**Background**

Makers of welding cells buy a robot, add a turntable and guards, and sell the cell through dealers to small fabricators. They need a six-axis arc welding robot on its own pedestal, complete with wire feeder and torch, for steel parts in short runs. About 800 a year are wanted.

The maker is a machine builder with its own machining and assembly. It can't grind gear teeth, and it can deburr only small pieces.

**Goals**

- Carry 5 kg at the tool flange, with a reach of 1.41 m from the first axis to the wrist centre.
- Carry its own feeder and torch, for 1.2 mm steel wire at 250 A, gas-cooled.
- Serve two fixture tables, 800 mm high, by turning at least 140° each way.
- Turn at 140°/s or more on the three main axes, and at 300°/s or more on the three wrist axes.
- Return to a taught point within ±0.1 mm at the flange.
- Let an operator change the torch neck without teaching the program again.

**Constraints**

- For 350 mm behind the flange, the arm must pass between clamps that stand 160 mm apart.
- Tool face to ISO 9409-1-40-4-M6.
- A separate cabinet with the six drives takes three-phase 400 V.
- The arm must hold its position when the power fails.
- The foot fits on 550 mm square of concrete floor. The whole robot, with pedestal and welding equipment, weighs 260 kg at most.
- It works indoors at 5 to 45 °C, in spatter and grinding dust, two shifts a day.

# The design

## What the arm has to hold

The worst pose is the arm stretched level. I allow 12 kg on the forearm for the welding equipment, besides the 5 kg at the flange.

The reach splits into a 150 mm shoulder offset, a 600 mm link arm and a 660 mm forearm whose axis runs 20 mm above the elbow: 150 + 600 + √(660² + 20²) = 1,410 mm. With the payload at the flange, the two loads then put 50 N × 1.375 m + 120 N × 0.73 m = 156 Nm on the shoulder (A2). With the links' own weight I estimate about 400 Nm. A payload centred 150 mm further out adds 7.5 Nm.

## Standing at the table

A 550 mm pedestal lifts the shoulder to 950 mm, just above the tables. Its stiffness counts more than its strength. A 240 × 8 mm square tube, 510 mm long, tilts by 1,020 Nm × 0.51 m / EI = 0.037 mrad at A2's peak torque, or 0.05 mm at full reach. A 150 × 8 mm tube would give over four times that.

## Where the feeder rides

On the pedestal, the feeder would load no axis, but the wire would be pushed through more than 2 m of moving cable. Over the elbow, about 0.6 m of torch cable is enough, and the weight acts only 0.13 m from A3. It goes there, on insulating posts.

## A wrist that passes 160 mm

A motor on the A5 axis is the simple answer. From the middle plane, the near side would need 26 mm to the reducer, 22 mm of reducer and 76 mm of motor; the far cheek adds 42 mm. That is 166 mm without a cover.

So the three wrist motors lie one behind the other in the forearm and drive three nested shafts. Mitre gears and toothed belts bring the motion to A5 and A6. The wrist is 141 mm wide over its covers. The price is more gear play, and coupling between the three axes, which the controller must cancel.

The innermost shaft turns at 6,000 rpm. Without support its 390 mm span would whirl at about 6,250 rpm. A small bearing inside the A5 gear cuts the span to 272 mm and lifts this to (π/0.272)² × (0.0078/4) × 5,170 m/s ≈ 1,345 rad/s, or 12,840 rpm.

## Six drives

Low play calls for cycloidal reducers on A1 to A3 and strain-wave units in the wrist.

| Axis | Motor × ratio, before losses | Reducer, rated | Needed |
|---|---|---|---|
| A1 | 6.4 × 119.7 = 766 Nm | 490 Nm | acceleration only |
| A2 | 6.4 × 119.7 = 766 Nm | 410 Nm | about 400 Nm |
| A3 | 3 × 108 = 324 Nm | 245 Nm | about 130 Nm |
| A4 | 0.6 × 80 = 48 Nm | 33 Nm | 50 N × 0.265 m = 13 Nm |
| A5 | 0.6 × 80 = 48 Nm | 24 Nm | 13 Nm |
| A6 | 0.6 × 50 = 30 Nm | 11 Nm | 50 N × 0.1 m = 5 Nm |

The wrist's figures are for the payload alone, with its centre 150 mm ahead of the flange, or 100 mm off A6. The reducers' own bearings carry the links, on A5 together with a ball bearing on the far side.

A1 and A2 have a spur stage before the reducer. On A1 it moves the motor aside, so that the harness can rise through the middle. On A2 the reducer's 57:1 alone would give only 365 Nm.

We can't grind flanks, so case-hardened gears would keep their quenching distortion. Instead, 42CrMo4 is bought hardened and tempered and is hobbed last. At A1's peak the pinion carries 1,200 / 119.7 / 0.02 m = 501 N. Contact stress is 190 × 2.5 × √(501 / (18 × 40) × 96/76) ≈ 445 MPa before dynamic factors. This steel endures about 700 MPa, which leaves them (700/445)² = 2.5 times the load.

## Pieces, materials and processes

At 800 a year, sand castings suit the large hollow links. The two wrist covers share one die, as do the two hub caps.

| Pieces | Material | Process and what it asks |
|---|---|---|
| Base | cast iron | cored sand casting; it doesn't move, so weight does little harm |
| Column, link arm, forearm, fork, swivel housing | A356, temper T6 | cored sand casting; draft, about 3 mm stock on machined faces |
| Wrist covers, hub caps | A356 | gravity die casting |
| Pedestal | S235 | laser-cut plate and sawn tube, welded, then drilled |
| Spur gears | 42CrMo4 | turned, bored, hobbed last |
| Wrist shafts | C45; A5 tube 16MnCr5 | hobbed splines, ground; hardened tracks where seals run |
| Wrist collar, bearing sleeves | C45 | turned, drilled |
| Tool flange | 42CrMo4 | spigot, face and recess in one chucking |
| Feeder sheets | 5052-H32 | laser-cut and deburred by the supplier, bent |
| Torch holder | 6061-T6 | cut from plate or bar, milled, pinned |
| Torch neck | copper | bent tube |

The link arm is a closed box with 9 mm floors. It stands beside the forearm, so the load twists it, and an open channel of that wall would be far softer in twist. Hard steel rings under its output screws spread their preload over the aluminium.

The feeder's long sheets and the castings are too big to deburr here, and under paint alone their edges could cut whoever opens the feeder or handles the arm. So the sheets and the pedestal's plates are ordered deburred on both faces before they are bent or welded. The foundry fettles the castings, and where we machine them, a sprung cutter chamfers the edges by at least 0.3 mm before they leave the machine. The drawings must call for this in notes; the model shows most of these edges sharp.

Motors, reducers, mitre gears, belts, bearings, wire drive, collision mount and torch body are bought.

## Keeping the tool point

The torch holder is cranked so that the nozzle's mouth lies about 2 mm from the A6 axis. Turning A6 then swings the torch about a point close to the weld. Pins locate the holder's end joints, and slots in its lap set the point once.

The copper neck has π/4 × (14² − 9²) = 90 mm², or 2.8 A/mm² at 250 A. It is brazed into a brass spigot. A union nut presses the spigot's 20° cone into the torch body: the cone centres the neck and carries the current, and a dog-point screw sets its angle.

## Cables and oil

The 23 mm harness rises through a 46 mm tube in A1 and twists there. It passes A2 and A3 in open bows and runs inside the link arm between them. No motor wire crosses A4, so the bare axis can turn ±350°. A silicone boot closes the tube's top against spatter.

The spur and mitre gears run in oil, in closed rooms; only A1's has a vent. The wrist motors lie against a poured bed of gap filler that leads their heat into the forearm's wall.

## Assembly and service

1. The A1 gearing goes into the upturned column; the base follows, and the unit is bolted to the pedestal.
2. A2 gearing, motors and link arm follow.
3. The forearm is filled with its motors at the bench and joined to the link arm.
4. The wrist is built, filled and run at the bench. It slides into its splines and is held by six M6 screws: 6 × 9 kN × 0.15 × 47.5 mm = 385 Nm of friction, against a peak of 74 Nm. It comes off whole, with its oil in it.
5. Harness, feeder and torch go on last. Each axis is zeroed on a mechanical mark.

## Check against the brief

| Target | Verdict |
|---|---|
| 5 kg | to be tested; A2 holds about 400 of 410 Nm with the load at the flange, and 408 Nm with its centre 150 mm further out; the links' share must first be worked out from their masses |
| Reach 1.41 m | met, 1,410 mm |
| Feeder and torch, 250 A | not shown: the torch body is rated for 350 A, but the neck's heating and the duty cycle must be worked out, then tested |
| Tables 800 mm high | met: with the nozzle straight down, the wrist centre is 800 + 573 × sin 45° = 1,205 mm up, and reaches √(1,260² − 255²) + 150 = 1,384 mm there |
| ±140° on A1 | met by the bare arm, ±155°; not shown with the hoses, which must still be laid out for ±140° |
| 140 and 300°/s | met: slowest main axis 154°/s, slowest wrist axis 343°/s |
| ±0.1 mm | to be tested; A1's spur play alone gives 0.1/76/31.5 × 1,525 mm = 0.06 mm in all, and the play of all axes and reducers is still to be summed |
| Neck change without teaching | to be tested; the dog point's play alone gives 0.04/8.3 × 45 mm = 0.2 mm at the nozzle, and the neck's bend needs a tolerance |
| 160 mm gap | met, 141 mm over 412 mm of length |
| Tool face | met: 50 mm spigot, 25 mm recess, four M6 and a 6 mm dowel hole on a 40 mm circle |
| 400 V supply | missed so far: the motors are rated for it, but the cabinet isn't in the model; its drives, fuses, brake outputs and stop circuit are still to be worked out |
| Holding without power | to be tested; a brake on every motor, and A2's needs 400/119.7 = 3.3 Nm; the brakes' torque is yet to be specified |
| 550 mm foot | met, 480 mm |
| 260 kg | met by estimate, 229 kg |
| Heat, spatter, dust, two shifts | to be tested, once the motors' heat at 45 °C and the reducers' life are worked out |

Weak spots still open:

- A2 has almost no static reserve. If the links or the feeder prove heavier, it needs a larger reducer.
- With A4 and A6 at zero, the torch meets the feeder's connector when A5 is about 100° up. Until the controller bars that pose, the cell's program must keep clear.
- The torch cable and hoses don't follow the axes over their whole ranges. They need longer loops, or the axes need limits.
- Play in the mitre gears grows with distance, so it is larger at the wire than at the flange. Its size there has to be calculated.

design.py (build123d, millimetres) builds the pieces and their assembly, and ends with product, the parts list, where each made piece names the folder of its shop programs. Its other words: bodies: what moves as one, the first standing still; joins: how the copies of a body hold; joints: a tree, each at 0 in the pose drawn; couples: gears, screws, belts and cables; cables: drawn only; order: each copy with the way it comes from, and how far; show: about six seconds of the product at work; stands: false if it is held, hung or bolted down; mounted: what a wall, door or bench holds; carries: the load of its use; yearly: how many are made in a year; spec: the ratings, loads, sizes and flows of such a product; drives: what moves each axis; tools: tool points with their payload; harnesses: wires and cables with their ends, holds and runs, cut to length. Part 1 of 6:

FILE: design.py
"""Six-axis arc welding robot, 5 kg at 1.41 m, on its pedestal, with wire feeder and torch."""

import math
from bisect import bisect
from collections import defaultdict, namedtuple
from functools import cache, partial
from itertools import accumulate

from build123d import *


# ---------------------------------------------------------------- axes
PEDESTAL_H = 550
A2_OUT, A2_UP = 150, 400
LINK_L = 600
A4_UP, FOREARM_L = 20, 660
FLANGE_OUT = 115
A1_POSE, A5_POSE = 8, 6

# ---------------------------------------------------------------- shop standards
PITCH = {3: 0.5, 4: 0.7, 5: 0.8, 6: 1, 8: 1.25, 10: 1.5, 12: 1.75, 16: 2}
CLEAR = {3: 3.4, 4: 4.5, 5: 5.5, 6: 6.6, 8: 9, 10: 11, 12: 13.5, 16: 17.5}
HEAD = {3: 5.5, 4: 7, 5: 8.5, 6: 10, 8: 13, 10: 16, 12: 18, 16: 24}
HEX_KEY = {3: 2.5, 4: 3, 5: 4, 6: 5, 8: 6, 10: 8, 12: 10, 16: 14}
STOCK = 3  # on cast faces that are machined
DRAFT = 1.5
LEAD_IN = 0.5
EDGE_BREAK = 0.3  # on cut edges that a hand meets
SEAL_LEAD = (1.15, 2)  # 30 degrees: wide and long enough to squeeze an O-ring without cutting it
PLAY = 0.04  # comes off a spigot or shaft that slides into its seat
TIGHT = 0.01  # interference of a pressed bearing ring or diamond pin, which also stops on a shoulder
SHRUNK = 0.02  # interference of a seat that carries torque
END_PLAY = 0.5  # of a spur gear's shaft that is shut in between two ball bearings
DIAMOND_LAND = 0.25  # of a diamond pin's diameter; with PLAY, it takes up 0.08 each way in the distance to the other fit
DIAMOND_SHANK_D = {4: 5, 6: 8, 10: 10}  # by the head's diameter; a thicker shank is kept in by the mating face
CORD, SQUEEZED, CORD_GROOVE = 2, 1.5, 2.8  # an O-ring, free and fitted, and the width of its groove
POINT = 140  # of the drills
NOTCH_DEPTH, MARK_DEPTH = 2, 0.5  # a V-notch for a mastering gauge, and a fine mark

# ---------------------------------------------------------------- bought drives
Ring = namedtuple("Ring", "count thread circle first", defaults=[0])  # of screws
Cycloidal = namedtuple("Cycloidal", "size ratio flange_d spigot_d length flange_from flange_to case_ring out_d out_ring bore sun_d grams port_r")
StrainWave = namedtuple("StrainWave", "size ratio flange_d spigot_d length flange_from flange_to case_ring out_d out_ring bore grams")
Servo = namedtuple("Servo", "rating side corner_d pilot_d ring flange_t body_l cap_d length shaft_d shaft_l grams")
# Lengths run from the output face toward the input; port_r places the output's oil port (A1) or diamond pin (A2, A3)
A1_GEAR = Cycloidal("50C hollow", 31.5, 222, 182, 72, 40, 62, Ring(8, 8, 208, 22.5), 152, Ring(9, 10, 122), 54, 68, 14600, 68)
A2_GEAR = Cycloidal("40E", 57, 190, 160, 65, 22, 46, Ring(12, 8, 175, 15), 124, Ring(8, 12, 68, 22.5), 24, 20, 9300, 52)
A3_GEAR = Cycloidal("25N", 108, 133, 113, 62, 24, 44, Ring(12, 5, 123, 15), 88, Ring(8, 8, 64, 22.5), 16.1, 16, 3800, 35)
A4_GEAR = StrainWave("20 hollow", 80, 108, 85, 50, 18, 30, Ring(8, 4, 96, 22.5), 70, Ring(16, 5, 60), 22, 1400)
A5_GEAR = StrainWave("20 flat", 80, 70, 58, 22, 16, 21, Ring(8, 3, 64, 22.5), 40, Ring(6, 4, 28), 0, 500)
A6_GEAR = StrainWave("17", 50, 72, 52, 38, 5, 17, Ring(4, 4, 62, 45), 48, Ring(4, 4, 16, 45), 0, 550)
MAIN_MOTOR = Servo("2 kW 6.4 Nm", 100, 134, 95, Ring(4, 8, 115, 45), 10, 165, 86, 210, 19, 45, 7400)
ELBOW_MOTOR = Servo("1 kW 3 Nm", 90, 116, 80, Ring(4, 6, 100, 45), 8, 140, 82, 180, 19, 40, 4900)
WRIST_MOTOR = Servo("0.3 kW 0.6 Nm hollow shaft", 70, 84, 50, Ring(4, 4, 75, 45), 5, 76, 0, 76, 20, 0, 1150)
Ball = namedtuple("Ball", "d outer width")
A2_BALL, A4_BALL, INPUT_BALL = Ball(17, 30, 7), Ball(20, 27, 4), Ball(10, 19, 5)  # the reducers' input bearings: 6903, 6704, and 6800 in A5 and A6
PILOT_L = 3
KEY_W, KEY_PROUD = 6, 2.5  # DIN 6885 keys of the 19 and 20 shafts
SMALL_KEY, SMALL_KEY_L, SMALL_KEY_PROUD = 2, 10, 0.8  # DIN 6885 A 2 x 2 x 10, of the 8 shafts
SPLINE_MODULE, SPLINE_L, SPLINE_UNDER, HOB_RELIEF = 0.3, 20, 0.3, 6  # fine involute splines on the wrist's shafts; their tips pass the bearings and seals
OUTPUT_DOWEL_D, OUTPUT_DOWEL_L = 10, 20
Spur = namedtuple("Spur", "module teeth start end")
A1_PINION, A1_WHEEL = Spur(2, 20, 0, 22), Spur(2, 76, 0, 18)  # 3.8 x 31.5 = 120 : 1
A2_PINION, A2_WHEEL = Spur(2, 30, 0, 22), Spur(2, 63, 0, 18)  # 2.1 x 57 = 120 : 1
BACKLASH = 0.05
SPLINE_BACKLASH, MITRE_BACKLASH = 0.04, 0.12
MITRE_MODULE, MITRE_TEETH = 1.5, 20
MITRE_FRONT, MITRE_KEY, MITRE_SCREW, MITRE_BACK, LONG_MITRE_BACK = 12, 19, 20.5, 25, 32  # from the cones' apex
BELT_PITCH, BELT_W, PULLEY_TEETH, PULLEY_D = 5, 9, 24, 37  # HTD 5M
GROOVE_DEPTH, GROOVE_R, GROOVE_FLANK, GROOVE_TIP_R = 2.2, 1.65, 6, 0.5  # HTD 5M
BELT_T, BELT_LENGTHS = 1.7, {"A5": 560, "A6": 410}
IDLER_D, IDLER_THROW, IDLER_AT = 27.5, 4, (-70, 7)  # it runs on the belt's back, and is turned about its screw to tension it
IDLER_SCREW = (IDLER_AT[0] + IDLER_THROW, IDLER_AT[1])

# ---------------------------------------------------------------- pedestal and base
PLATE_T, TOP_PLATE, FLOOR_PLATE, ANCHOR_PITCH = 20, 346, 480, 410
POST, POST_WALL, POST_R = 240, 8, 16
RIB_T, RIB_TOP, RIB_FOOT = 10, 40, 105
FOOT, FOOT_T, FOOT_BOLTS, FOOT_PINS = 324, 16, 264, [(90, -146), (-90, 146)]
SWORD_PLAY = 0.08  # comes off the head of the foot's second pin, which only clocks the base
DRUM_D, DRUM_H, DRUM_WALL = 298, 223, 9
DECK_UNDER, DECK_TOP, A1_FACE = 154, 168, 169
BOX_BACK, BOX_W, BOX_H, BOX_BEVEL = 192, 150, 192, 30  # the junction box
PANEL_W, PANEL_H, PANEL_T, PANEL_UP = 136, 150, 4, 84
SHELF_UP, SHELF_W, SHELF_L, SHELF_T = 30, 96, 135, 2
BOARD_L, BOARD_W, BOARD_T, BOARD_X, BOARD_LIFT = 104, 90, 1.6, 127, 6
TUBE_D, TUBE_BORE = 52, 46
A1_STOP_R, A1_STOP_UP = 168, 217
A1_DRAIN_UP = 160
TYPE_PLATE = (130, 22, 1.5)

# ---------------------------------------------------------------- column
DISC_D, DISC_UNDER, DISC_TOP = 292, 231, 255
DOME_D, DOME_TOP, A1_WHEEL_UP, A1_ROOM_TOP = 186, 300, 262, 284
A1_MOTOR_X, A1_MOTOR_UP = A1_PINION.module * (A1_PINION.teeth + A1_WHEEL.teeth) / 2, 340
SHOULDER_R, GEAR_CASE_R = 104, 72
SHOULDER_NEAR, SHOULDER_FAR, A2_ROOM_NEAR = -45, 46, -24
A2_CENTRES, A2_MOTOR_DIP = A2_PINION.module * (A2_PINION.teeth + A2_WHEEL.teeth) / 2, 12  # degrees under the level
A2_MOTOR_X = -A2_OUT + A2_CENTRES * math.cos(math.radians(A2_MOTOR_DIP))
A2_MOTOR_UP = A2_UP - A2_CENTRES * math.sin(math.radians(A2_MOTOR_DIP))
MAST_Y, MAST_T, MAST_UP = 54, 6, 513  # the harness bracket and the height of its clamps
GUARD_TOP, GUARD_T = 317, 2
GUARD_WALLS = [(78, -130), (140, -66), (152, 0)]
TRUNK_D, BRANCH_D, CONDUIT_D = 23, 18, 34  # the harness: whole, beyond the column, and round the column
LEADS_D, POWER_LEAD_D = 10, 8  # the A3 motor's leads: together, and without the resolver's
TUBE_SEAL_D, CABLE_WAY_D, BOOT_UP, BOOT_T = 68, 58, A1_ROOM_TOP + 18, 2

# ---------------------------------------------------------------- link arm, forearm, wrist
OUTPUT_FACE = 92  # of the A2 and A3 reducers, from the arm's middle plane
LINK_NEAR, LINK_PARTING, LINK_FAR, LINK_WALL = 100, 112, 152, 9
LINK_FOOT_R, LINK_HEAD_R, LINK_WAIST = 80, 60, 53
HUB_FLOOR, HUB_CAST, HUB_D, HUB_RING_T = 108, 115, 90, 4
CORE_HOLES, CORE_HOLE_D = [(212, 0), (412, 0)], 42
A2_STOP_R, A3_STOP_R, LUG_W, A3_LUG_W = 122, 93, 48, 42
A3_STOPS_AT, ELBOW_STOP_T, ELBOW_BUFFER_H = 163, 20, 8  # at the upper stop of A3 the link arm lies so many degrees from the forearm
CAP_D, CAP_H, CAP_RING = 110, 36, Ring(4, 4, 101, 45)
ELBOW_R, ELBOW_NEAR, ELBOW_FAR, A3_MOTOR_FACE = 75, -50, 48, -30
FOREARM_END, A4_FACE = 350, 380
FOREARM_ROWS = [(10, -60, 70, -44, 44, 3.2, 0), (70, -46, 72, -48, 48, 3.2, 0), (130, -36, 73, -52, 52, 3, 0), (220, -34, 73, -53, 53, 2.6, 0),
                (310, -34, 74, -54, 54, 2.1, 0), (FOREARM_END + STOCK, -34, 74, -54, 54, 2, 0)]
TERMINAL_AT, TERMINAL_L, TERMINAL_W, TERMINAL_TOP = (192, 31), 232, 66, 90  # the terminal box on the far side
SADDLE_X, SADDLE_Z, SADDLE_TOP = (55, 205), 22, 84  # the feeder's seats
ADAPTER_T = 10
WRIST_ROWS = [(-280, -54, 54, -52, 52, 1.8, 0), (-240, -53, 53, -69, 69, 4, 0), (-150, -51, 51, -69, 69, 4, 0),
              (-50, -47, 47, -69, 69, 4, 0), (46, -46, 46, -69, 69, 4, 0)]
COLLAR_BACK, COLLAR_D, FORK_BACK, FORK_ROOT = -297, 110, -274, -104
FORK_FLANGE_T, FORK_WAIST = 15, 35  # between the cheeks, the top and the underside are sunk to clear the flange's screws
CHEEK_IN, CHEEK_OUT, SLEEVE_SEAT, SWIVEL_HALF = 31.5, 42, 24, 29.2
A5_CROSS, A6_CROSS = -216, -140  # the cross shafts
COVER_SCREWS = [(x, s * y) for x, y in ((-262, 33), (-83, 39), (-57, 39), (24, 32)) for s in (1, -1)]
SLEEVE_RING, CHEEK_RING = Ring(4, 4, 47, 45), Ring(4, 3, 64, 22.5)
SHAFT_D, A5_TUBE_D, A4_TUBE_D, A6_SPLINE_D = 8, 12, 16, 7
PULLEY_IN, PULLEY_L = 49, 14
A5_HUB_IN, A5_HUB_L = 53.5, 11  # the hub of the A5 pulley, whose rim reaches in over the reducer's input bearing
NOSE_END, TOOL_FLANGE_T = 84, 14

# ---------------------------------------------------------------- mastering
# The pin of a gauge cartridge drops into a V-notch on the next link: A1 at its middle, A2 leaning forward by A2_MASTERED,
# A3 square, A4 and A5 straight. A6 has two fine marks. The pins are drawn withdrawn
GAUGE_REACH = {"A1": 34, "A2": 74, "A3": 34, "A4": 11, "A5": 11}  # from a cartridge's seat to its pin's tip
A2_GAUGE_R, A2_GAUGE_LEAN, A2_MASTERED = 118, 38, 30
A3_GAUGE_R, A3_GAUGE_ANGLE = 71, 60
A4_GAUGE_X = -290
A5_GAUGE_R, A5_GAUGE_ANGLE = 45, 155

# ---------------------------------------------------------------- welding equipment
FEEDER_L, FEEDER_W, FEEDER_H, FEEDER_X, FEEDER_LIFT = 324, 176, 182, 164, 28
FEEDER_T, HOOD_T, HOOD_R, BRACKET_T = 3, 1.5, 14, 6
HOOD_SCREWS = [(s * 146, h) for s in (1, -1) for h in (39, 153)]
FEEDER_FEET = [(x, y) for x in (-120, 135) for y in (-66, 66)]
WIRE_UP = 77  # the filler wire's line over the feeder's underside
HOLDER_RISE, HOLDER_FALL, HOLDER_LEGS = 24, 40, (70, 100, 108)
HOSE_D = 44
ADAPTER_L, MOUNT_D, MOUNT_L = 14, 80, 51
TORCH_BAR_W, TORCH_BAR_T, TORCH_KNEE, TORCH_RISE, TORCH_BAR_L = 30, 10, 100, 33, 180
TORCH_DIP, TORCH_OVER = 23, 34
NECK_D, NECK_WALL, NECK_BEND, NECK_R, NECK_LEGS = 14, 2.5, 22, 100, (98, 45)  # 90 mm2 of copper
NECK_THREAD_L, NECK_SUNK, NECK_INDEX, INDEX_D = 18, 4, -28, 4  # its end is brazed into a spigot, which a dog point indexes
SPIGOT_FRONT, SPIGOT_D, SPIGOT_L, SPIGOT_CONE, SPIGOT_PILOT, NECK_NUT_D = 8, 18, 50, 4, 10, 20
JACKET_D, NOZZLE_BACK = 18, 22


# ---------------------------------------------------------------- lofted skins


def section(x, y0, y1, z0, z1, n, mid, slope, side):
    """The outline across X at x: y0 to y1 wide at height mid, z0 to z1 high. n: 2 an ellipse, 3 full, 6 nearly square; (above, below) if they differ. Both halves lean in from mid by slope, the draft."""
    y, half, edges = (y0 + y1) / 2, (y1 - y0) / 2, []
    for high, power in zip((z1 - mid, z0 - mid), n if isinstance(n, tuple) else (n, n)):
        if abs(high) < 1e-6:
            edges.append(Edge.make_line((x, y1, mid), (x, y0, mid)))
            continue
        lean = min(slope * abs(high), 0.6 * half)
        turns = [k * math.pi / 400 for k in range(401)]
        rise = [abs(math.sin(t)) ** (2 / power) if 0 < k < 400 else 0 for k, t in enumerate(turns)]
        fine = [Vector(x, y + (half - lean * r) * math.copysign(abs(math.cos(t)) ** (2 / power), math.cos(t)), mid + high * r) for t, r in zip(turns, rise)]
        run = [0, *accumulate((b - a).length for a, b in zip(fine, fine[1:]))]
        spots = [(bisect(run, s := run[-1] * k / 12) - 1, s) for k in range(1, 12)]
        points = [fine[0], *(fine[i] + (fine[i + 1] - fine[i]) * ((s - run[i]) / (run[i + 1] - run[i])) for i, s in spots), fine[-1]]
        ways = [Vector(0, -lean, way * high).normalized() * (run[-1] / 12) for way in (1, -1)]
        edges.append(Edge.make_spline(points, ways, parameters=list(range(13)), scale=False))
    return Wire([edges[side < 0], Edge.make_line((x, y0, mid), (x, y1, mid))] if side else edges)


def rounded(s, depth, how):
    """Rows that close the end s over depth: a "dome", a barrel about "y" or "z" (which narrows at its tip, for draft), or "flat" with an edge of that radius."""
    x, y0, y1, z0, z1, n, mid = s
    y, out = (y0 + y1) / 2, []
    for f in (0.12, 0.2, 0.3, 0.4, 0.5, 0.6, 0.7, 0.8, 0.87, 0.93, 0.97, 0.99, 1):
        fy, fz = {"dome": (f, f), "y": (1, f), "z": (f, 1 - (1 - f) ** 4 * 1.3), "flat": (1, 1)}[how]
        edge = abs(depth) * (1 - f) * (how == "flat")
        out.append((x + depth * (1 - math.sqrt(1 - f * f)), y + (y0 - y) * fy + edge, y + (y1 - y) * fy - edge, mid + (z0 - mid) * fz + edge, mid + (z1 - mid) * fz - edge, n, mid))
    return out


def even(rows):
    """Rows at even steps, on curves that pass through the given ones and never overshoot them: a loft through uneven sections bulges."""
    flat = [(*r[:5], *(r[5] if isinstance(r[5], tuple) else (r[5], r[5])), r[6]) for r in rows]
    steps = [math.hypot(b[0] - a[0], max(abs(v - u) for u, v in zip(a[1:5], b[1:5]))) for a, b in zip(flat, flat[1:])]
    rates = [[(v - u) / h for u, v in zip(a, b)] for a, b, h in zip(flat, flat[1:], steps)]
    slopes = [rates[0], *([2 * p * q / (p + q) if p * q > 0 else 0 for p, q in zip(a, b)] for a, b in zip(rates, rates[1:])), rates[-1]]
    out, count = [], min(max(round(sum(steps) / 15), 20), 40)
    for i in range(count):
        s, k = i * sum(steps) / (count - 1), 0
        while k < len(steps) - 1 and s > steps[k]:
            s, k = s - steps[k], k + 1
        t, h = s / steps[k], steps[k]
        r = [(1 + 2 * t) * (1 - t) ** 2 * a + t * (1 - t) ** 2 * h * p + t * t * (3 - 2 * t) * b + t * t * (t - 1) * h * q for a, b, p, q in zip(flat[k], flat[k + 1], slopes[k], slopes[k + 1])]
        out.append((*r[:5], (r[5], r[6]), r[7]))
    return out


def laid(rows, wall, start, end, past):
    rows = [(*r[:5], r[5] if len(r) > 5 else 2.5, r[6] if len(r) > 6 else (r[3] + r[4]) / 2) for r in rows]
    if wall:
        slope = lambda k, i: (rows[min(k + 1, len(rows) - 1)][i] - rows[max(k - 1, 0)][i]) / (rows[min(k + 1, len(rows) - 1)][0] - rows[max(k - 1, 0)][0])
        rows = [(r[0], *(r[i] + wall * math.hypot(1, slope(k, i)) * (1 if i % 2 else -1) for i in range(1, 5)), *r[5:]) for k, r in enumerate(rows)]
    for way, how in ((1, start), (-1, end)):
        first, rest = (rows[0], rows[1:]) if way > 0 else (rows[-1], rows[-2::-1])
        first = (first[0] + way * (wall if how else -past * bool(wall)), *first[1:])
        rows = ((rounded(first, way * max(how[0] - wall, 1), how[1]) if how else [first]) + rest)[::way]
    return even(rows)


def body(rows, wall=0.0, start=None, end=None, side=0, past=1.0, draft=1.5, at=Plane.XY):
    """A smooth solid along X through rows (x, y0, y1, z0, z1, n, mid); n and mid may be left off; mid = z0 (a flat bottom) is for solid bodies with square or dome ends only.
    start, end: (depth, "dome", "y", "z" or "flat") closes that end inside the first or last x, round or with an edge radius, and the next row lies further in than depth; None cuts it square and leaves it open.
    With wall: the room inside, which runs past an open end. side: 1 or -1 gives only what lies above or below mid; a room then reaches 1 past it, so that a half shell is the one less the other. at: where X, Y and Z lie."""
    rows = [(*r[:6], r[6] - side * bool(wall)) for r in laid(rows, wall, start, end, past)]
    near = [(rows[max(k - 1, 0)], rows[min(k + 1, len(rows) - 1)]) for k in range(len(rows))]
    steep = [min(math.hypot(1, max(abs(b[1] - a[1]), abs(b[2] - a[2])) / (b[0] - a[0])), 4) for a, b in near]
    return Solid.make_loft([at * section(*r, math.tan(math.radians(draft)) * s, side) for r, s in zip(rows, steep)])


# ---------------------------------------------------------------- features

UP, DOWN = Plane.XY, Plane((0, 0, 0), (1, 0, 0), (0, 0, -1))
NORTH, SOUTH = Plane((0, 0, 0), (1, 0, 0), (0, 1, 0)), Plane.XZ
EAST, WEST = Plane.YZ, Plane((0, 0, 0), (0, 1, 0), (-1, 0, 0))
ON_FLOOR = (Align.CENTER, Align.CENTER, Align.MIN)

# What a tool takes away. It comes down the z of the plane "side"; at, top and depth are measured in that plane.
Cut = namedtuple("Cut", "kind side at d top depth cored pitch size lead", defaults=[0, 0, None, None])
# A turned shape: (diameter, length) steps from z = 0 upward, outside and inside; a third size is the length of a 20 degree cone that ends the step.
Turned = namedtuple("Turned", "outer inner")
# A bend in a flat blank; the flange lies to the right of the line from a to b.
Bend = namedtuple("Bend", "a b angle radius")


def frame(origin, z, x=None):
    return Plane(origin=origin, x_dir=x, z_dir=z).location


def polar(r, degrees, about=(0, 0)):
    return about[0] + r * math.cos(math.radians(degrees)), about[1] + r * math.sin(math.radians(degrees))


def circle_of(ring, about=(0, 0)):
    return [polar(ring.circle / 2, ring.first + k * 360 / ring.count, about) for k in range(ring.count)]


def corners(w, h, about=(0, 0)):
    return [(about[0] + i * w / 2, about[1] + j * h / 2) for i, j in ((1, 1), (-1, 1), (-1, -1), (1, -1))]


def faced(side, d, level, at=((0, 0),), cored=0, stock=STOCK + 1):
    return Cut("recess", side, at, d, level + stock, stock, cored)


def recess(side, d, top, depth, at=((0, 0),), cored=0):
    return Cut("recess", side, at, d, top, depth, cored)


def seat(side, d, top, depth, at=((0, 0),), cored=0, lead=(LEAD_IN, LEAD_IN)):
    """An H7 bore with a lead-in."""
    return Cut("seat", side, at, d, top, depth, cored, lead=lead)


def grooved(side, d, top, width):
    """A circlip's groove in a bore about the plane's origin."""
    return Cut("groove", side, ((0, 0),), d, top, width)


def notched(side, length, angle, top, at, depth=NOTCH_DEPTH):
    """A 90 degree V, at an angle to the plane's x."""
    return Cut("notch", side, [at], 2 * depth, top, depth, size=(length, angle))


def pocket(side, w, h, r, top, depth, at):
    return Cut("pocket", side, at, 2 * r, top, depth, size=(w, h))


def drilled(side, d, top, depth, at):
    return Cut("drill", side, at, d, top, depth)


def spotfaced(side, d, top, depth, at):
    return Cut("spotface", side, at, d, top, depth)


def reamed(side, d, top, depth, at):
    return Cut("ream", side, at, d, top, depth)


def tapped(side, d, top, depth, at, pitch=0):
    return Cut("tap", side, at, d, top, depth, pitch=pitch or PITCH[d])


def plugged(name, side, d, top, sunk, depth, at):
    """Seat and thread of a DIN 908 screw plug."""
    return {f"{name} seat": spotfaced(side, {10: 16, 14: 24}[d], top, sunk, at), name: tapped(side, d, top - sunk, depth, at, {10: 1, 14: 1.5}[d])}


def pilot_hole(cut):
    """Diameter and depth to which a hole is drilled."""
    if cut.kind == "tap":
        return round(cut.d - cut.pitch + 0.01, 1), cut.depth + 2.5 * cut.pitch
    return (cut.d - 0.2, cut.depth + 1) if cut.kind == "ream" else (cut.d, cut.depth)


def spun(points, plane=Plane.XY):
    """The solid that a half section of (radius, height) sweeps about the plane's z."""
    with BuildPart() as solid:
        with BuildSketch(Plane(plane.origin, plane.x_dir, -plane.y_dir)):
            with BuildLine():
                Polyline(*points, close=True)
            make_face()
        revolve(axis=Axis(plane.origin, plane.z_dir))
    return solid.part


def rod(d, start, end, at=((0, 0),), side=UP, mode=Mode.ADD):
    """Adds or takes away cylinders along the z of a plane."""
    with Locations([side.location * Pos(u, v, min(start, end)) for u, v in at]):
        Cylinder(d / 2, abs(end - start), align=ON_FLOOR, mode=mode)


bore = partial(rod, mode=Mode.SUBTRACT)


def block(x, y, z, mode=Mode.ADD):
    with Locations((sum(x) / 2, sum(y) / 2, sum(z) / 2)):
        Box(x[1] - x[0], y[1] - y[0], z[1] - z[0], mode=mode)


def boss(outline, side, start, end, edge=0, lean=DRAFT):
    """Outlines drawn from start to end along the z of a plane, with draft, their far edges rounded."""
    way, solids = side.z_dir * math.copysign(1, end - start), []
    for face in outline.faces():
        with BuildPart() as solid:
            extrude(side.offset(start) * face, abs(end - start), dir=way)
            draft(solid.faces().filter_by(lambda f: abs(f.normal_at().dot(way)) < 0.5), Plane(side.offset(start).origin, z_dir=way), lean)
            if edge:
                fillet(solid.edges().group_by(Axis((0, 0, 0), way))[-1], edge)
        solids += solid.solids()
    return Part(solids)


def blend(shape, r):
    """Adds a shape to the casting that is being built, with a fillet where the two meet."""
    add(shape)
    fillet(edges(Select.NEW), r)


def draft_end(x, outward):
    """Lets the end face at x fall back both ways from a parting at z = 0."""
    for way in (1, -1):
        split(bisect_by=Plane((x - 0.1 * outward, 0, 0), z_dir=(-outward, 0, way * math.tan(math.radians(DRAFT)))))


def disc(d, *at):
    with BuildSketch() as sketch:
        with Locations(*at or [(0, 0)]):
            Circle(d / 2)
    return sketch.sketch


def oblong(w, h, r, *at):
    with BuildSketch() as sketch:
        with Locations(*at or [(0, 0)]):
            RectangleRounded(w, h, r)
    return sketch.sketch


def cutter(cut):
    """The room that one cut leaves, its mouth at the origin."""
    r, deep = cut.d / 2, -cut.depth
    if cut.kind == "pocket":
        with BuildPart() as room:
            extrude(oblong(*cut.size, r), deep)
        return room.part
    if cut.kind == "notch":
        with BuildPart() as room:
            with BuildSketch(UP.offset(1)):
                SlotCenterToCenter(cut.size[0], cut.d + 2, rotation=cut.size[1])
            extrude(amount=deep - 0.95, taper=45)
        return room.part
    if cut.kind in ("recess", "spotface", "groove"):
        return spun([(0, 0), (r, 0), (r, deep), (0, deep)])
    if cut.kind == "seat":
        return spun([(0, 0), (r + cut.lead[0], 0), (r, -cut.lead[1]), (r, deep), (0, deep)])
    d, depth = pilot_hole(cut)
    upper = [(r, 0), (r, deep), (d / 2, deep)] if cut.kind != "drill" else [(r, 0)]
    return spun([(0, 0), *upper, (d / 2, -depth), (0, -depth - d / 2 / math.tan(math.radians(POINT / 2)))])


def machine(cuts):
    """Takes a table of cuts from the piece that is being built."""
    for cut in cuts.values():
        room = cutter(cut)
        with Locations(mouths(cut)):
            add(room, mode=Mode.SUBTRACT)


def mouths(cut, lift=0, within=Location()):
    return [within * cut.side.location * Pos(u, v, cut.top + lift) for u, v in cut.at]


def contour(steps, way):
    """(radius, z) along the steps of a turned shape, each proud corner chamfered; way is 1 outside, -1 inside."""
    points, z = [], 0
    for k, (d, length, *cone) in enumerate(steps):
        drops = [way * (d - steps[j][0]) / 2 if 0 <= j < len(steps) else 2 for j in (k - 1, k + 1)]
        a, b = (0 if drop <= 0 or not d else LEAD_IN if min(drop, length) >= 2 else 0.3 for drop in drops)
        points += [(d / 2 - way * a, z), (d / 2, z + a)] if a else [(d / 2, z)]
        z += length
        along, inward = (cone[0], round(cone[0] * math.tan(math.radians(20)), 1)) if cone else (b, b)
        points += [(d / 2, z - along), (d / 2 - way * inward, z)] if b else [(d / 2, z)]
    return points


def turn(shape):
    """Adds a turned shape to the piece that is being built."""
    add(spun(contour(shape.outer, 1) + contour(shape.inner, -1)[::-1]))


def groove_d(seat_d):
    return round(seat_d - 2 * SQUEEZED)


def cord_groove(seat_d, start):
    """Takes an O-ring's groove from a spigot about Z."""
    root, end = groove_d(seat_d) / 2, start + CORD_GROOVE
    add(spun([(root, start), (seat_d / 2, start), (seat_d / 2, end), (root, end)]), mode=Mode.SUBTRACT)


def k_factor(bend, t):
    return 0.38 if bend.radius <= t else 0.43 if bend.radius <= 3 * t else 0.5


def allowance(bend, t):
    return math.radians(abs(bend.angle)) * (bend.radius + k_factor(bend, t) * t)


def setback(t, radius=None):
    """From the line of a square bend to the outside of its flange."""
    radius = radius or t
    return radius + t - allowance(Bend(0, 0, 90, radius), t) / 2


def swing(bend, t):
    """The start of a bend (x toward the flange), its axis, and the move that takes the flat flange to its place."""
    a, b = Vector(*bend.a), Vector(*bend.b)
    along = (b - a).normalized()
    out = along.cross(Vector(0, 0, 1))
    root = Plane((a + b) / 2 - out * allowance(bend, t) / 2, out, (0, 0, 1))
    pivot = root.location * Pos(0, 0, t + bend.radius if bend.angle > 0 else -bend.radius)
    move = pivot * Rot(0, -bend.angle, 0) * pivot.inverse() * Pos(-out * allowance(bend, t))
    return root, Axis(pivot.position, -along if bend.angle > 0 else along), move


def fold(blank, t, bends=()):
    """Adds a sheet of thickness t, folded from its blank, to the piece that is being built."""
    sheet = Solid.extrude(blank.face(), (0, 0, t))
    for bend in bends:
        root, axis, move = swing(bend, t)
        width = math.dist(bend.a, bend.b) + 0.02
        past = [Solid.make_box(400, width, 400, Plane(root.location * Pos(x, -width / 2, -200))) for x in (0, allowance(bend, t))]
        rest, flanges = sheet - past[0], (sheet & past[1]).solids()
        ends = [f for f in rest.faces() if all(abs(root.to_local_coords(Vector(v)).X) < 1e-4 for v in f.vertices())]
        sheet = rest.fuse(*[Solid.revolve(f, abs(bend.angle), axis) for f in ends], *[move * f for f in flanges], tol=1e-4)
    add(sheet)


def involute(pitch_r, half_angle, r):
    """Half the angle that a 20 degree involute tooth takes at radius r, in radians."""
    base, inv = pitch_r * math.cos(math.radians(20)), lambda a: math.tan(a) - a
    return half_angle + inv(math.radians(20)) - inv(math.acos(min(base / r, 1)))


def tip_d(gear):
    return gear.module * (gear.teeth + 2)


def cut_teeth(gear, backlash=BACKLASH):
    """Takes the gaps of a spur gear from its blank; a tooth stands on +x."""
    m, pitch_r = gear.module, gear.module * gear.teeth / 2
    root, tip = pitch_r - 1.25 * m, pitch_r + 1.2 * m
    start = max(root, pitch_r * math.cos(math.radians(20)))
    half = (math.pi * m / 2 - backlash) / 2 / pitch_r
    flank = [(r, math.degrees(involute(pitch_r, half, r))) for r in (start + (tip - start) * (k / 4) ** 1.5 for k in range(5))]
    left, right = [polar(r, a) for r, a in flank], [polar(r, 360 / gear.teeth - a) for r, a in flank]
    floor = [polar(root, flank[0][1]), polar(root, 360 / gear.teeth - flank[0][1])] if root < start else []
    with BuildSketch(Plane.XY.offset(gear.start)) as gap:
        with BuildLine():
            Spline(*left)
            Spline(*right)
            Line(left[-1], right[-1])
            Polyline(left[0], *floor, right[0])
        make_face()
    room = extrude(gap.sketch, gear.end - gear.start, dir=(0, 0, 1), mode=Mode.PRIVATE)
    with PolarLocations(0, gear.teeth):
        add(room, mode=Mode.SUBTRACT)


def keyway_to(d):
    return d / 2 + (SMALL_KEY_PROUD + 0.2 if d == SHAFT_D else KEY_PROUD + 0.3)


def small_keyway(start, end):
    """Takes the keyway from the hub of an 8 shaft."""
    block((0, keyway_to(SHAFT_D)), (-SMALL_KEY / 2, SMALL_KEY / 2), (start, end), Mode.SUBTRACT)


def small_key(z=0):
    """The key of an 8 shaft that lies along Z, and so its seat."""
    with BuildPart() as key:
        with BuildSketch(EAST.offset(SHAFT_D / 2 + SMALL_KEY_PROUD)):
            with Locations((0, z)):
                SlotOverall(SMALL_KEY_L, SMALL_KEY, rotation=90)
        extrude(amount=-SMALL_KEY)
    return key.part


def spline_of(d):
    """The teeth on the end of a shaft of that diameter."""
    return Spur(SPLINE_MODULE, round((d - SPLINE_UNDER) / SPLINE_MODULE) - 2, 0, SPLINE_L + 1)


def spline_bore(d):
    return round(tip_d(spline_of(d)) - 4 * SPLINE_MODULE, 1)


def spline_hole(d):
    """The corners of the broached hole that takes a shaft's spline."""
    teeth = spline_of(d).teeth
    flank = [(r, math.degrees(involute(SPLINE_MODULE * teeth / 2, math.pi / teeth / 2, r))) for r in (spline_bore(d) / 2, tip_d(spline_of(d)) / 2 + 0.03)]
    return [polar(r, k * 360 / teeth + way * half) for k in range(teeth) for way in (-1, 1) for r, half in flank[::-way]]


def cut_spline_hole(d, start, end):
    with BuildSketch(UP.offset(start)) as hole:
        Polygon(*spline_hole(d), align=None)
    extrude(hole.sketch, end - start, dir=(0, 0, 1), mode=Mode.SUBTRACT)


# ---------------------------------------------------------------- pedestal: MAG welded, then drilled and painted

POST_H, PIN_SUNK = PEDESTAL_H - 2 * PLATE_T, 14
ANCHORS = corners(ANCHOR_PITCH, ANCHOR_PITCH)
TOP_PLATE_CUTS = {"foot bolts": tapped(UP, 16, PLATE_T, PLATE_T + 4, corners(FOOT_BOLTS, FOOT_BOLTS)),
                  "locating pins": reamed(UP, 12, PLATE_T, PIN_SUNK - 1, FOOT_PINS)}


def rim(plate):
    """The outline of a flat piece, on both of its faces."""
    return ShapeList(edge for face in plate.faces().filter_by(Axis.Z) for edge in face.outer_wire().edges())


def floor_plate_blank():
    with BuildSketch() as blank:
        RectangleRounded(FLOOR_PLATE, FLOOR_PLATE, 20)
        with Locations(*ANCHORS, (0, 0)):  # M20 floor anchors, and the post's drain
            Circle(11, mode=Mode.SUBTRACT)
    return blank.sketch


def make_floor_plate():
    with BuildPart() as plate:
        extrude(floor_plate_blank(), PLATE_T)
        chamfer(rim(plate).group_by(Axis.Z)[-1], EDGE_BREAK)
    return plate.part


def top_plate_blank():
    return oblong(TOP_PLATE, TOP_PLATE, 6)


def make_top_plate():
    with BuildPart() as plate:
        extrude(top_plate_blank(), PLATE_T)
        chamfer(rim(plate), EDGE_BREAK)
        machine(TOP_PLATE_CUTS)
        bore(12, PLATE_T - PIN_SUNK, PLATE_T, FOOT_PINS)  # reamed to the floor, on which the pins stop
    return plate.part


def make_post():
    with BuildPart() as post:
        with BuildSketch():
            RectangleRounded(POST, POST, POST_R)
            RectangleRounded(POST - 2 * POST_WALL, POST - 2 * POST_WALL, POST_R - POST_WALL, mode=Mode.SUBTRACT)
        extrude(amount=POST_H)
    return post.part


def post_rib_blank():
    with BuildSketch() as blank:
        Polygon((0, 0), (RIB_FOOT, 0), (RIB_FOOT, 20), (RIB_TOP, 180), (RIB_TOP, POST_H), (0, POST_H), align=None)
    return blank.sketch


def make_post_rib():
    with BuildPart() as rib:
        extrude(post_rib_blank(), RIB_T)
        chamfer(rim(rib), EDGE_BREAK)
    return rib.part


# ---------------------------------------------------------------- base: origin in the middle of the foot, the junction box toward +x

DRUM_LEAN = 1.1


def drum_r(z):
    return round(DRUM_D / 2 - z * math.tan(math.radians(DRUM_LEAN)), 1)


A1_PORT = [(-A1_GEAR.port_r, 0)]
DRUM_SIDE = Plane((0, 0, 0), (*polar(1, 38), 0), (*polar(1, -52), 0))
PANEL_SCREWS = corners(PANEL_W - 14, PANEL_H - 14) + [(s * (PANEL_W / 2 - 7), 0) for s in (1, -1)]
BASE_CUTS = {
    "foot": pocket(DOWN, FOOT + 90, FOOT + 40, 32, STOCK, STOCK, [(20, 0)]),
    "foot bolts": drilled(DOWN, CLEAR[16], 0, FOOT_T + 1, corners(FOOT_BOLTS, FOOT_BOLTS)),
    "locating pins": reamed(DOWN, 12, 0, FOOT_T + 1, [(x, -y) for x, y in FOOT_PINS]),
    "seats of the carrier screws": spotfaced(DOWN, 20, -DECK_UNDER + 1, 2, circle_of(A1_GEAR.out_ring)),
    "deck": faced(UP, 184, A1_FACE + 4, cored=40),
    "carrier seat": seat(UP, A1_GEAR.out_d, A1_FACE + 4, 4, cored=40),
    "tube seat": seat(UP, 66, A1_FACE, 4, cored=40),
    "cable way": recess(UP, 56, A1_FACE - 4, 12, cored=40),
    "carrier screws": drilled(UP, CLEAR[10], A1_FACE, 16, circle_of(A1_GEAR.out_ring)),
    "seats of the foot bolts": spotfaced(UP, 32, FOOT_T, 2, corners(FOOT_BOLTS, FOOT_BOLTS)),
    "seat of the port's O-ring": spotfaced(UP, 11, A1_FACE, SQUEEZED, A1_PORT),
    "oil port": drilled(UP, 6, A1_FACE, A1_FACE - A1_DRAIN_UP, A1_PORT),
    "accessory screws": tapped(UP, 5, BOX_H, 10, [(139, -62), (153, -52)]),
    "panel face, lower half": pocket(DOWN, 24, BOX_W + 30, 11, STOCK, PANEL_UP + STOCK + 1, [(BOX_BACK + 12, 0)]),
    "panel face, upper half": pocket(UP, 24, BOX_W + 30, 11, 2 * PANEL_UP, PANEL_UP, [(BOX_BACK + 12, 0)]),
    **plugged("A1 drain", WEST, 10, drum_r(A1_DRAIN_UP) + 0.5, 3, 10, [(0, -A1_DRAIN_UP)]),
    "oil way": drilled(WEST, 7, drum_r(A1_DRAIN_UP), drum_r(A1_DRAIN_UP) - A1_GEAR.port_r + 1, [(0, -A1_DRAIN_UP)]),
    "A1 notch": notched(WEST, 12, 90, drum_r(A1_STOP_UP), (0, -A1_STOP_UP)),
}
BASE_JIG_CUTS = {"panel screws": tapped(EAST, 5, BOX_BACK, 9, [(u, v + PANEL_UP) for u, v in PANEL_SCREWS]),
                 "inspection screw": tapped(DRUM_SIDE, 6, drum_r(194), 14, [(0, 199)])}


@cache
def base_skin():
    with BuildPart() as box:
        add(boss(oblong(110, BOX_W, 5, (BOX_BACK - 49.5, 0)), UP, -STOCK, BOX_H, lean=1.1))
        with BuildSketch(SOUTH):
            Polygon((BOX_BACK + 10, BOX_H - BOX_BEVEL - 10), (BOX_BACK + 10, BOX_H), (BOX_BACK - BOX_BEVEL, BOX_H), align=None)
        extrude(amount=BOX_W, both=True, mode=Mode.SUBTRACT)
    with BuildPart() as skin:
        add(boss(oblong(FOOT, FOOT, 28), UP, -STOCK, FOOT_T, 3))
        add(boss(disc(DRUM_D), UP, 0, DRUM_H, 2, lean=DRUM_LEAN))
        fillet(skin.edges().filter_by(GeomType.CIRCLE).filter_by(lambda e: e.radius > 100 and abs(e.arc_center.Z - FOOT_T) < 0.1), 5)
        add(box.part)
        add(boss(oblong(36, 58, 5, (A1_STOP_R - 12, 0)), UP, BOX_H - BOX_BEVEL, DRUM_H - 1, 2))  # hard stop of A1
        add(boss(disc(DRUM_D - 8 - 2 * DRUM_WALL), UP, DRUM_H, DECK_TOP, 6, lean=2), mode=Mode.SUBTRACT)
        add(boss(disc(174), UP, DECK_TOP, A1_FACE + 4 + STOCK, lean=10))
    return skin.part


@cache
def base_core():
    with BuildPart() as core:
        add(boss(oblong(PANEL_W - 28, PANEL_H - 28, 11, (0, PANEL_UP)), EAST, BOX_BACK - 20, BOX_BACK + 10))  # the panel's window
        add(base_skin(), mode=Mode.INTERSECT)
        add(boss(disc(DRUM_D - 2 * DRUM_WALL), UP, -STOCK, DECK_UNDER, 8, lean=1.1))
        add(boss(oblong(90, BOX_W - 2 * DRUM_WALL, 14, (BOX_BACK - 57, 0)), UP, FOOT_T - 4, DECK_UNDER - 2, 6, lean=1.1))  # the junction box, over its floor
        add(boss(oblong(96, 16, 7, (-A1_GEAR.port_r - 38, 0)), UP, DECK_UNDER + 1, DECK_UNDER - 4, 2, lean=15), mode=Mode.SUBTRACT)  # the rib round the oil way
        add(boss(disc(42), UP, DECK_UNDER, DRUM_H - 20, lean=3))
        add(boss(oblong(FOOT + 6, DRUM_D - 8, 60, (20, 0)), UP, -STOCK, -40, lean=5))
    return core.part


def make_base():
    with BuildPart() as base:
        add(base_skin())
        add(base_core(), mode=Mode.SUBTRACT)
        machine(BASE_CUTS | BASE_JIG_CUTS)
    return base.part


# Keeps the oil from the harness: an O-ring on its flange seals against the carrier, a lip seal runs on its top
TUBE_RING_D = 58
CABLE_TUBE = Turned([(66 - PLAY, 4 - SQUEEZED), (TUBE_RING_D, SQUEEZED), (TUBE_D, 140, 5)], [(TUBE_BORE, 144)])


def make_cable_tube():
    with BuildPart() as tube:
        turn(CABLE_TUBE)
    return tube.part


X30_AT, X31_AT, EARTH_AT, BONDING_AT = (20, 14), (-34, -14), (-34, 34), (-42, -58)  # on the panel: motor socket, data socket, inner and outer earth bolt
EARTH_BAR_AT, EARTH_BAR_H, EARTH_BAR_FOOT, EARTH_WAYS, EARTH_PITCH, EARTH_BAR_SCREWS = (-13, 20), 14, 4, 8, 6, [(0, 31), (0, -31)]  # inside the panel
EARTH_TERMINALS = [(0, EARTH_PITCH * (k - (EARTH_WAYS - 1) / 2)) for k in range(EARTH_WAYS)]
SHELF_SCREWS = [(s * 30, SHELF_UP + 16 - PANEL_UP) for s in (1, -1)]
PANEL_CUTS = {"motor socket": tapped(UP, 4, PANEL_T, PANEL_T + 2, corners(32, 83, X30_AT)),  # Han 10B bulkhead housing
              "data socket": tapped(UP, 20, PANEL_T, PANEL_T + 2, [X31_AT], 1),
              "earth bolts": tapped(UP, 6, PANEL_T, PANEL_T + 2, [EARTH_AT, BONDING_AT]),
              "earth bar": tapped(UP, 4, PANEL_T, PANEL_T + 2, [(EARTH_BAR_AT[0] + u, EARTH_BAR_AT[1] + v) for u, v in EARTH_BAR_SCREWS]),
              "shelf screws": tapped(UP, 4, PANEL_T, PANEL_T + 2, SHELF_SCREWS)}


def connector_panel_blank():
    with BuildSketch() as blank:
        RectangleRounded(PANEL_W, PANEL_H, 6)
        add(oblong(35, 66, 3, X30_AT), mode=Mode.SUBTRACT)
        add(disc(CLEAR[5], *PANEL_SCREWS), mode=Mode.SUBTRACT)
    return blank.sketch


def make_connector_panel():
    with BuildPart() as panel:
        extrude(connector_panel_blank(), PANEL_T)
        machine(PANEL_CUTS)
    return panel.part


def type_plate_blank():
    return oblong(*TYPE_PLATE[:2], 3)


def make_type_plate():
    with BuildPart() as plate:
        extrude(type_plate_blank(), TYPE_PLATE[2])
    return plate.part


# The shelf's origin lies under the A1 axis. Its rear flange is screwed to the panel, its front one carries the harness gland
SHELF_FRONT, TRUNK_UP = BOX_BACK - SHELF_L + 10, 88
BOARD_HOLES = corners(BOARD_L - 10, BOARD_W - 10)
SHELF_BENDS = [Bend((BOX_BACK - setback(SHELF_T), -SHELF_W / 2), (BOX_BACK - setback(SHELF_T), SHELF_W / 2), 90, SHELF_T),
               Bend((SHELF_FRONT + setback(SHELF_T), SHELF_W / 2), (SHELF_FRONT + setback(SHELF_T), -SHELF_W / 2), 90, SHELF_T)]
BOARD_SPACERS = [(BOARD_X + x, y) for x, y in BOARD_HOLES]


def board_shelf_blank():
    rear, front = BOX_BACK - 2 * setback(SHELF_T), SHELF_FRONT + 2 * setback(SHELF_T)  # from which heights on the flanges are measured
    ends = rear + 24, front - (TRUNK_UP - SHELF_UP + 26)
    with BuildSketch() as blank:
        add(oblong(ends[0] - ends[1], SHELF_W, 5, (sum(ends) / 2, 0)))
        add(disc(CLEAR[4], *[(rear + v + PANEL_UP - SHELF_UP, u) for u, v in SHELF_SCREWS]), mode=Mode.SUBTRACT)
        add(disc(CLEAR[3], *BOARD_SPACERS), mode=Mode.SUBTRACT)
        add(disc(32.4, (front - (TRUNK_UP - SHELF_UP), 0)), mode=Mode.SUBTRACT)
    return blank.sketch


def make_board_shelf():
    with BuildPart() as shelf:
        fold(board_shelf_blank(), SHELF_T, SHELF_BENDS)
    return shelf.part


def make_resolver_board():
    with BuildPart() as board:
        Box(BOARD_L, BOARD_W, BOARD_T, align=ON_FLOOR)
        bore(3.2, 0, BOARD_T, BOARD_HOLES)
    return board.part


# ---------------------------------------------------------------- rotating column: origin on A1 at the foot, parted at y = 0

A2_AT, A2_MOTOR_AT = (-A2_OUT, A2_UP), (A2_MOTOR_X, A2_MOTOR_UP)
A2_FAR = [(-A2_OUT, -A2_UP)]  # A2 as seen from the far side
CONDUIT_R, CONDUIT_CLAMPS = 130, (135, 225, 283)  # the conduit's ring round the column, and where it is clamped (degrees)
BRANCH_CLAMP = (62, 112)
DISC_BOSSES = [polar(CONDUIT_R - CONDUIT_D / 2 - 10, a) for a in CONDUIT_CLAMPS] + [BRANCH_CLAMP]
GUARD_POSTS = [(108, -84), (68, -82)]
MAST_SCREWS = [(4, 76), (28, 76)]
A2_GAUGE_AT, A2_GAUGE_SEAT = polar(A2_GAUGE_R, 90 + A2_GAUGE_LEAN, A2_AT), -11
TRANSPORT_PADS = [(-57, 243), (57, 243)]
COLUMN_CUTS = {
    "underside": faced(DOWN, 240, -DISC_UNDER, cored=170, stock=5),
    "A1 reducer seat": seat(DOWN, A1_GEAR.spigot_d, -DISC_UNDER, 11, cored=170, lead=SEAL_LEAD),
    "centre gear bearing seat": seat(DOWN, 78, -A1_ROOM_TOP, 10 + END_PLAY, cored=40),
    "lip seal seat": seat(DOWN, TUBE_SEAL_D, -A1_ROOM_TOP - 10 - END_PLAY, 8 + BOOT_T - END_PLAY, cored=40),
    "A1 case screws": tapped(DOWN, 8, -DISC_UNDER, 15, circle_of(A1_GEAR.case_ring)),
    "A1 motor face": faced(UP, 142, A1_MOTOR_UP, [(A1_MOTOR_X, 0)], cored=50, stock=5),
    "A1 motor seat": seat(UP, MAIN_MOTOR.pilot_d, A1_MOTOR_UP, PILOT_L + SQUEEZED, [(A1_MOTOR_X, 0)], cored=50),
    "A1 motor screws": tapped(UP, 8, A1_MOTOR_UP, 23, circle_of(MAIN_MOTOR.ring, (A1_MOTOR_X, 0))),
    "cable way": recess(DOWN, CABLE_WAY_D, -BOOT_UP - BOOT_T, 14, cored=40),
    "clamp seats": spotfaced(UP, 16, DISC_TOP + 4, 4, DISC_BOSSES + GUARD_POSTS),
    "clamp screws": tapped(UP, 6, DISC_TOP, 11, DISC_BOSSES),

    "guard posts": tapped(UP, 6, DISC_TOP, 11, GUARD_POSTS),
    "bracket seat": pocket(UP, 60, 46, 11, DOME_TOP, 2, [(16, MAST_Y + 19)]),
    "bracket screws": tapped(UP, 5, DOME_TOP - 2, 9.3, MAST_SCREWS),
    "A2 motor face": faced(SOUTH, 146, -SHOULDER_NEAR, [A2_MOTOR_AT], cored=66),
    "A2 motor seat": seat(SOUTH, MAIN_MOTOR.pilot_d, -SHOULDER_NEAR, PILOT_L + SQUEEZED, [A2_MOTOR_AT], cored=66),
    "A2 motor screws": tapped(SOUTH, 8, -SHOULDER_NEAR, 17, circle_of(MAIN_MOTOR.ring, A2_MOTOR_AT)),
    **plugged("A2 filler and drain", SOUTH, 14, -SHOULDER_NEAR, 6, 18, [(-A2_OUT - 6, A2_UP + 64), (-A2_OUT, A2_UP - 67)]),
    "near transport pads": pocket(SOUTH, 170, 44, 11, DISC_D / 2 + 4, 4, [(0, TRANSPORT_PADS[0][1])]),
    "near transport threads": tapped(SOUTH, 10, DISC_D / 2, 16, TRANSPORT_PADS),
    "far transport pads": pocket(NORTH, 170, 44, 11, DISC_D / 2 + 4, 4, [(0, -TRANSPORT_PADS[0][1])]),
    "far transport threads": tapped(NORTH, 10, DISC_D / 2, 16, [(x, -z) for x, z in TRANSPORT_PADS]),
    "shoulder face": faced(NORTH, 2 * SHOULDER_R + 2, SHOULDER_FAR, A2_FAR, cored=148),
    "A2 reducer seat": seat(NORTH, A2_GEAR.spigot_d, SHOULDER_FAR, 20, A2_FAR, cored=148, lead=SEAL_LEAD),
    "A2 input bearing seat": seat(NORTH, 42, A2_ROOM_NEAR, 12, A2_FAR),
    "relief for its inner ring": recess(NORTH, 34, A2_ROOM_NEAR - 12, 1, A2_FAR),
    "A2 case screws": tapped(NORTH, 8, SHOULDER_FAR, 18, circle_of(A2_GEAR.case_ring, A2_FAR[0])),
    "way for the A2 gauge": drilled(NORTH, 6.8, 60, 74, [(A2_GAUGE_AT[0], -A2_GAUGE_AT[1])]),
    "A2 gauge seat": spotfaced(SOUTH, 16, 2 - A2_GAUGE_SEAT, 2, [A2_GAUGE_AT]),
    "A2 gauge": tapped(SOUTH, 8, -A2_GAUGE_SEAT, 10, [A2_GAUGE_AT]),
    "A1 vent seat": spotfaced(NORTH, 14, 41, 3, [(A1_MOTOR_X, -DOME_TOP - 10)]),
    "A1 vent": tapped(NORTH, 6, 38, 15, [(A1_MOTOR_X, -DOME_TOP - 10)]),
    **plugged("A1 filler", UP, 14, DOME_TOP + 1, 4, 12, [(35, -58)]),
    "screw over the near buffer": tapped(SOUTH, 8, 24, 12, [(-A1_STOP_R, 241)]),
    "gate": pocket(UP, 24, 64, 11, A1_MOTOR_UP + 5, 26, [(A1_MOTOR_X + MAIN_MOTOR.corner_d / 2 + 10, 0)]),
    "near A1 buffer": tapped(SOUTH, 6, 24, 12, [(-A1_STOP_R, A1_STOP_UP)]),
    "far A1 buffer": tapped(NORTH, 6, 24, 12, [(-A1_STOP_R, -A1_STOP_UP)]),
}
COLUMN_JIG_CUTS = {"A1 gauge": tapped(WEST, 8, A1_STOP_R + 13, 29, [(0, -A1_STOP_UP)])}


def across(outline, near, far, edge=0):
    """An outline in (x, z), drawn both ways from the column's parting."""
    with BuildPart() as solid:
        add(boss(outline, SOUTH, 0, -near, edge))
        add(boss(outline, SOUTH, 0, -far, edge))
    return solid.part


def upright(outline, low, high, edge):
    """An outline in (x, y) between two heights; top and bottom fall away from the column's parting."""
    reach = DISC_D
    fall = reach * math.tan(math.radians(1.1))
    with BuildPart() as solid:
        with BuildSketch(UP.offset(low - 1)):
            add(outline)
        extrude(amount=high - low + 2)
        with BuildSketch(EAST):
            Polygon((0, low), (reach, low + fall), (reach, high - fall), (0, high), (-reach, high - fall), (-reach, low + fall), align=None)
        extrude(amount=reach, both=True, mode=Mode.INTERSECT)
        if edge:
            fillet(solid.edges().filter_by(lambda e: e.geom_type != GeomType.LINE and e.center().Z > (low + high) / 2), edge)
    return solid.part


@cache
def column_skin():
    lean = math.degrees(math.acos((SHOULDER_R - GEAR_CASE_R) / A2_CENTRES))
    with BuildSketch() as pear:
        add(disc(2 * SHOULDER_R, A2_AT))
        add(disc(2 * GEAR_CASE_R, A2_MOTOR_AT))
        Polygon(polar(SHOULDER_R, -A2_MOTOR_DIP - lean, A2_AT), polar(GEAR_CASE_R, -A2_MOTOR_DIP - lean, A2_MOTOR_AT),
                polar(GEAR_CASE_R, -A2_MOTOR_DIP + lean, A2_MOTOR_AT), polar(SHOULDER_R, -A2_MOTOR_DIP + lean, A2_AT), align=None)
        Polygon((-104, DISC_TOP - 12), (-30, DISC_TOP - 12), (-30, A2_MOTOR_UP), (-104, A2_MOTOR_UP), align=None)  # the neck
        fillet(pear.vertices().filter_by(lambda v: round(v.X) in (-104, -30) and DISC_TOP < v.Y < A2_MOTOR_UP), 10)
    with BuildSketch() as front_stop:  # of A2
        Polygon((-174, 233), (-90, 233), (-90, 254), (-149, 254), (-149, 283), (-160, 283), (-174, 253), align=None)
        fillet(front_stop.vertices(), 3)
    with BuildSketch() as plan:
        Circle(DISC_D / 2)
        RectangleRounded(160, DISC_D - 8, 6)
        Polygon((74, -132), (136, -68), (137, -40), (74, -40), align=None)  # the flat under the cable guard
    with BuildPart() as skin:
        add(boss(pear.sketch, SOUTH, 0, -SHOULDER_NEAR - 2, 6))
        add(boss(pear.sketch, SOUTH, 0, -24, 8))
        add(boss(disc(2 * SHOULDER_R - 6, A2_AT), SOUTH, 0, -SHOULDER_FAR - STOCK))
        add(upright(plan.sketch, DISC_UNDER - 4, DISC_TOP + 3, 0))
        add(upright(disc(DOME_D), DISC_UNDER + 5, DOME_TOP, 8))
        add(upright(disc(96), DISC_TOP, DOME_TOP + 12, 4))
        add(upright(disc(80, (A1_MOTOR_X, 0)), DISC_UNDER + 5, A1_MOTOR_UP - 5, 0))
        add(upright(disc(MAIN_MOTOR.corner_d, (A1_MOTOR_X, 0)), A1_MOTOR_UP - 20, A1_MOTOR_UP + 4, 3))
        add(across(oblong(50, 28, 7, *TRANSPORT_PADS), -DISC_D / 2 - STOCK, DISC_D / 2 + STOCK))  # for the fork lift pockets
        add(across(oblong(26, 50, 6, (-A1_STOP_R, A1_STOP_UP + 12)), -24, 24, 2))  # carries the A1 buffers and gauge
        add(across(oblong(50, 20, 4, (-A1_STOP_R + 20, 243)), -22, 22, 2))
        blend(across(oblong(36, 32, 6, (-220, 490)), A2_GAUGE_SEAT - 2, 30, 2), 3)
        add(boss(disc(20, A2_GAUGE_AT), SOUTH, -20, -60, 2))
        add(boss(oblong(24, 106, 5, (-A2_OUT + A2_STOP_R - 4, 304)), SOUTH, 0, -84, 3))  # rear stop of A2
        add(boss(disc(MAIN_MOTOR.corner_d - 2, A2_MOTOR_AT), SOUTH, 30, -SHOULDER_NEAR + STOCK))
        add(boss(front_stop.sketch, SOUTH, 0, -84))
    return skin.part


@cache
def column_core():
    with BuildPart() as core:  # the oil rooms of A1 and A2, and the harness's way past the gear case
        add(spun([(0, 188), (87, 192), (87, 243), (81, 249), (81, A1_ROOM_TOP - 2), (79, A1_ROOM_TOP), (21, A1_ROOM_TOP), (21, 320), (0, 320)]))
        add(spun([(0, 245), (24, 246), (27, 249), (27, 376), (0, 378)], Plane((A1_MOTOR_X, 0, 0))))
        add(spun([(0, 313), (22, 314), (22, 470), (0, 472)], Plane((5, 0, 0))))
        add(across(oblong(22, 146, 4, (13, 388)), -21, 30))
        add(boss(disc(154, A2_AT), SOUTH, -SHOULDER_FAR - STOCK, -A2_ROOM_NEAR, 6))
        add(boss(disc(20, circle_of(MAIN_MOTOR.ring, A2_MOTOR_AT)[1]), SOUTH, 1 - A2_ROOM_NEAR, -3 - A2_ROOM_NEAR, lean=20), mode=Mode.SUBTRACT)
        add(boss(disc(154, A2_AT), SOUTH, -SHOULDER_FAR - STOCK, -SHOULDER_FAR - 35, lean=5))
        add(boss(disc(72, A2_MOTOR_AT), SOUTH, -SHOULDER_NEAR + STOCK, -14, 5, lean=1))
        add(boss(disc(72, A2_MOTOR_AT), SOUTH, -SHOULDER_NEAR + STOCK, -SHOULDER_NEAR + 30, lean=5))
    return core.part


def make_column():
    with BuildPart() as column:
        add(column_skin())
        add(column_core(), mode=Mode.SUBTRACT)
        machine(COLUMN_CUTS | COLUMN_JIG_CUTS)
    return column.part


# The boot roofs the cable way against spatter and dust. Its flange is shut in behind the tube's lip seal; its thin lip lies
# on the harness's sleeve, follows it sideways and lets it twist. Radius and height, from the flange up to the lip
BOOT_LIP_R, BOOT_H = 11.8, 20
BOOT_OUTSIDE = [(TUBE_SEAL_D / 2, 0), (TUBE_SEAL_D / 2, BOOT_T), (CABLE_WAY_D / 2, BOOT_T), (CABLE_WAY_D / 2 - 0.5, 10), (BOOT_LIP_R + 1.2, 17), (BOOT_LIP_R + 1, BOOT_H)]
BOOT_INSIDE = [(TUBE_D / 2 + 1.2, 0), (TUBE_D / 2 + 0.8, 9), (BOOT_LIP_R + 0.2, 16), (BOOT_LIP_R, BOOT_H)]


def make_trunk_boot():
    with BuildPart() as boot:
        add(spun(BOOT_OUTSIDE + BOOT_INSIDE[::-1]))
    return boot.part


A1_PINION_BLANK = Turned([(tip_d(A1_PINION), A1_PINION.end), (34, 53)], [(MAIN_MOTOR.shaft_d, 75)])
A2_PINION_BLANK = Turned([(tip_d(A2_PINION), A2_PINION.end), (34, 19)], [(MAIN_MOTOR.shaft_d, 41)])
A1_WHEEL_BLANK = Turned([(tip_d(A1_WHEEL), A1_WHEEL.end)], [(66, 8), (120, 10)])
A2_WHEEL_BLANK = Turned([(tip_d(A2_WHEEL), A2_WHEEL.end), (30, 5)], [(20, 23)])
A1_WHEEL_RING = Ring(6, 6, 84)
A1_WHEEL_CUTS = {"hub screws": drilled(UP, CLEAR[6], 8, 9, circle_of(A1_WHEEL_RING))}
PINION_WASHER = Turned([(30, 4)], [(CLEAR[6], 4)])


def keyed_gear(blank, gear):
    d, length = blank.inner[0]
    with BuildPart() as wheel:
        turn(blank)
        cut_teeth(gear)
        block((0, keyway_to(d)), (-KEY_W / 2, KEY_W / 2), (0, length), Mode.SUBTRACT)
    return wheel.part


def make_a1_pinion():
    return keyed_gear(A1_PINION_BLANK, A1_PINION)


def make_a2_pinion():
    return keyed_gear(A2_PINION_BLANK, A2_PINION)


def make_a2_wheel():
    return keyed_gear(A2_WHEEL_BLANK, A2_WHEEL)


def make_a1_wheel():
    with BuildPart() as wheel:
        turn(A1_WHEEL_BLANK)
        cut_teeth(A1_WHEEL)
        machine(A1_WHEEL_CUTS)
    return wheel.part


def make_pinion_washer():
    with BuildPart() as washer:
        turn(PINION_WASHER)
    return washer.part


# The harness bracket lies in (x, z) of the column; its foot is bent toward the far side.
MAST_FOOT, MAST_R = DOME_TOP - 2, 10
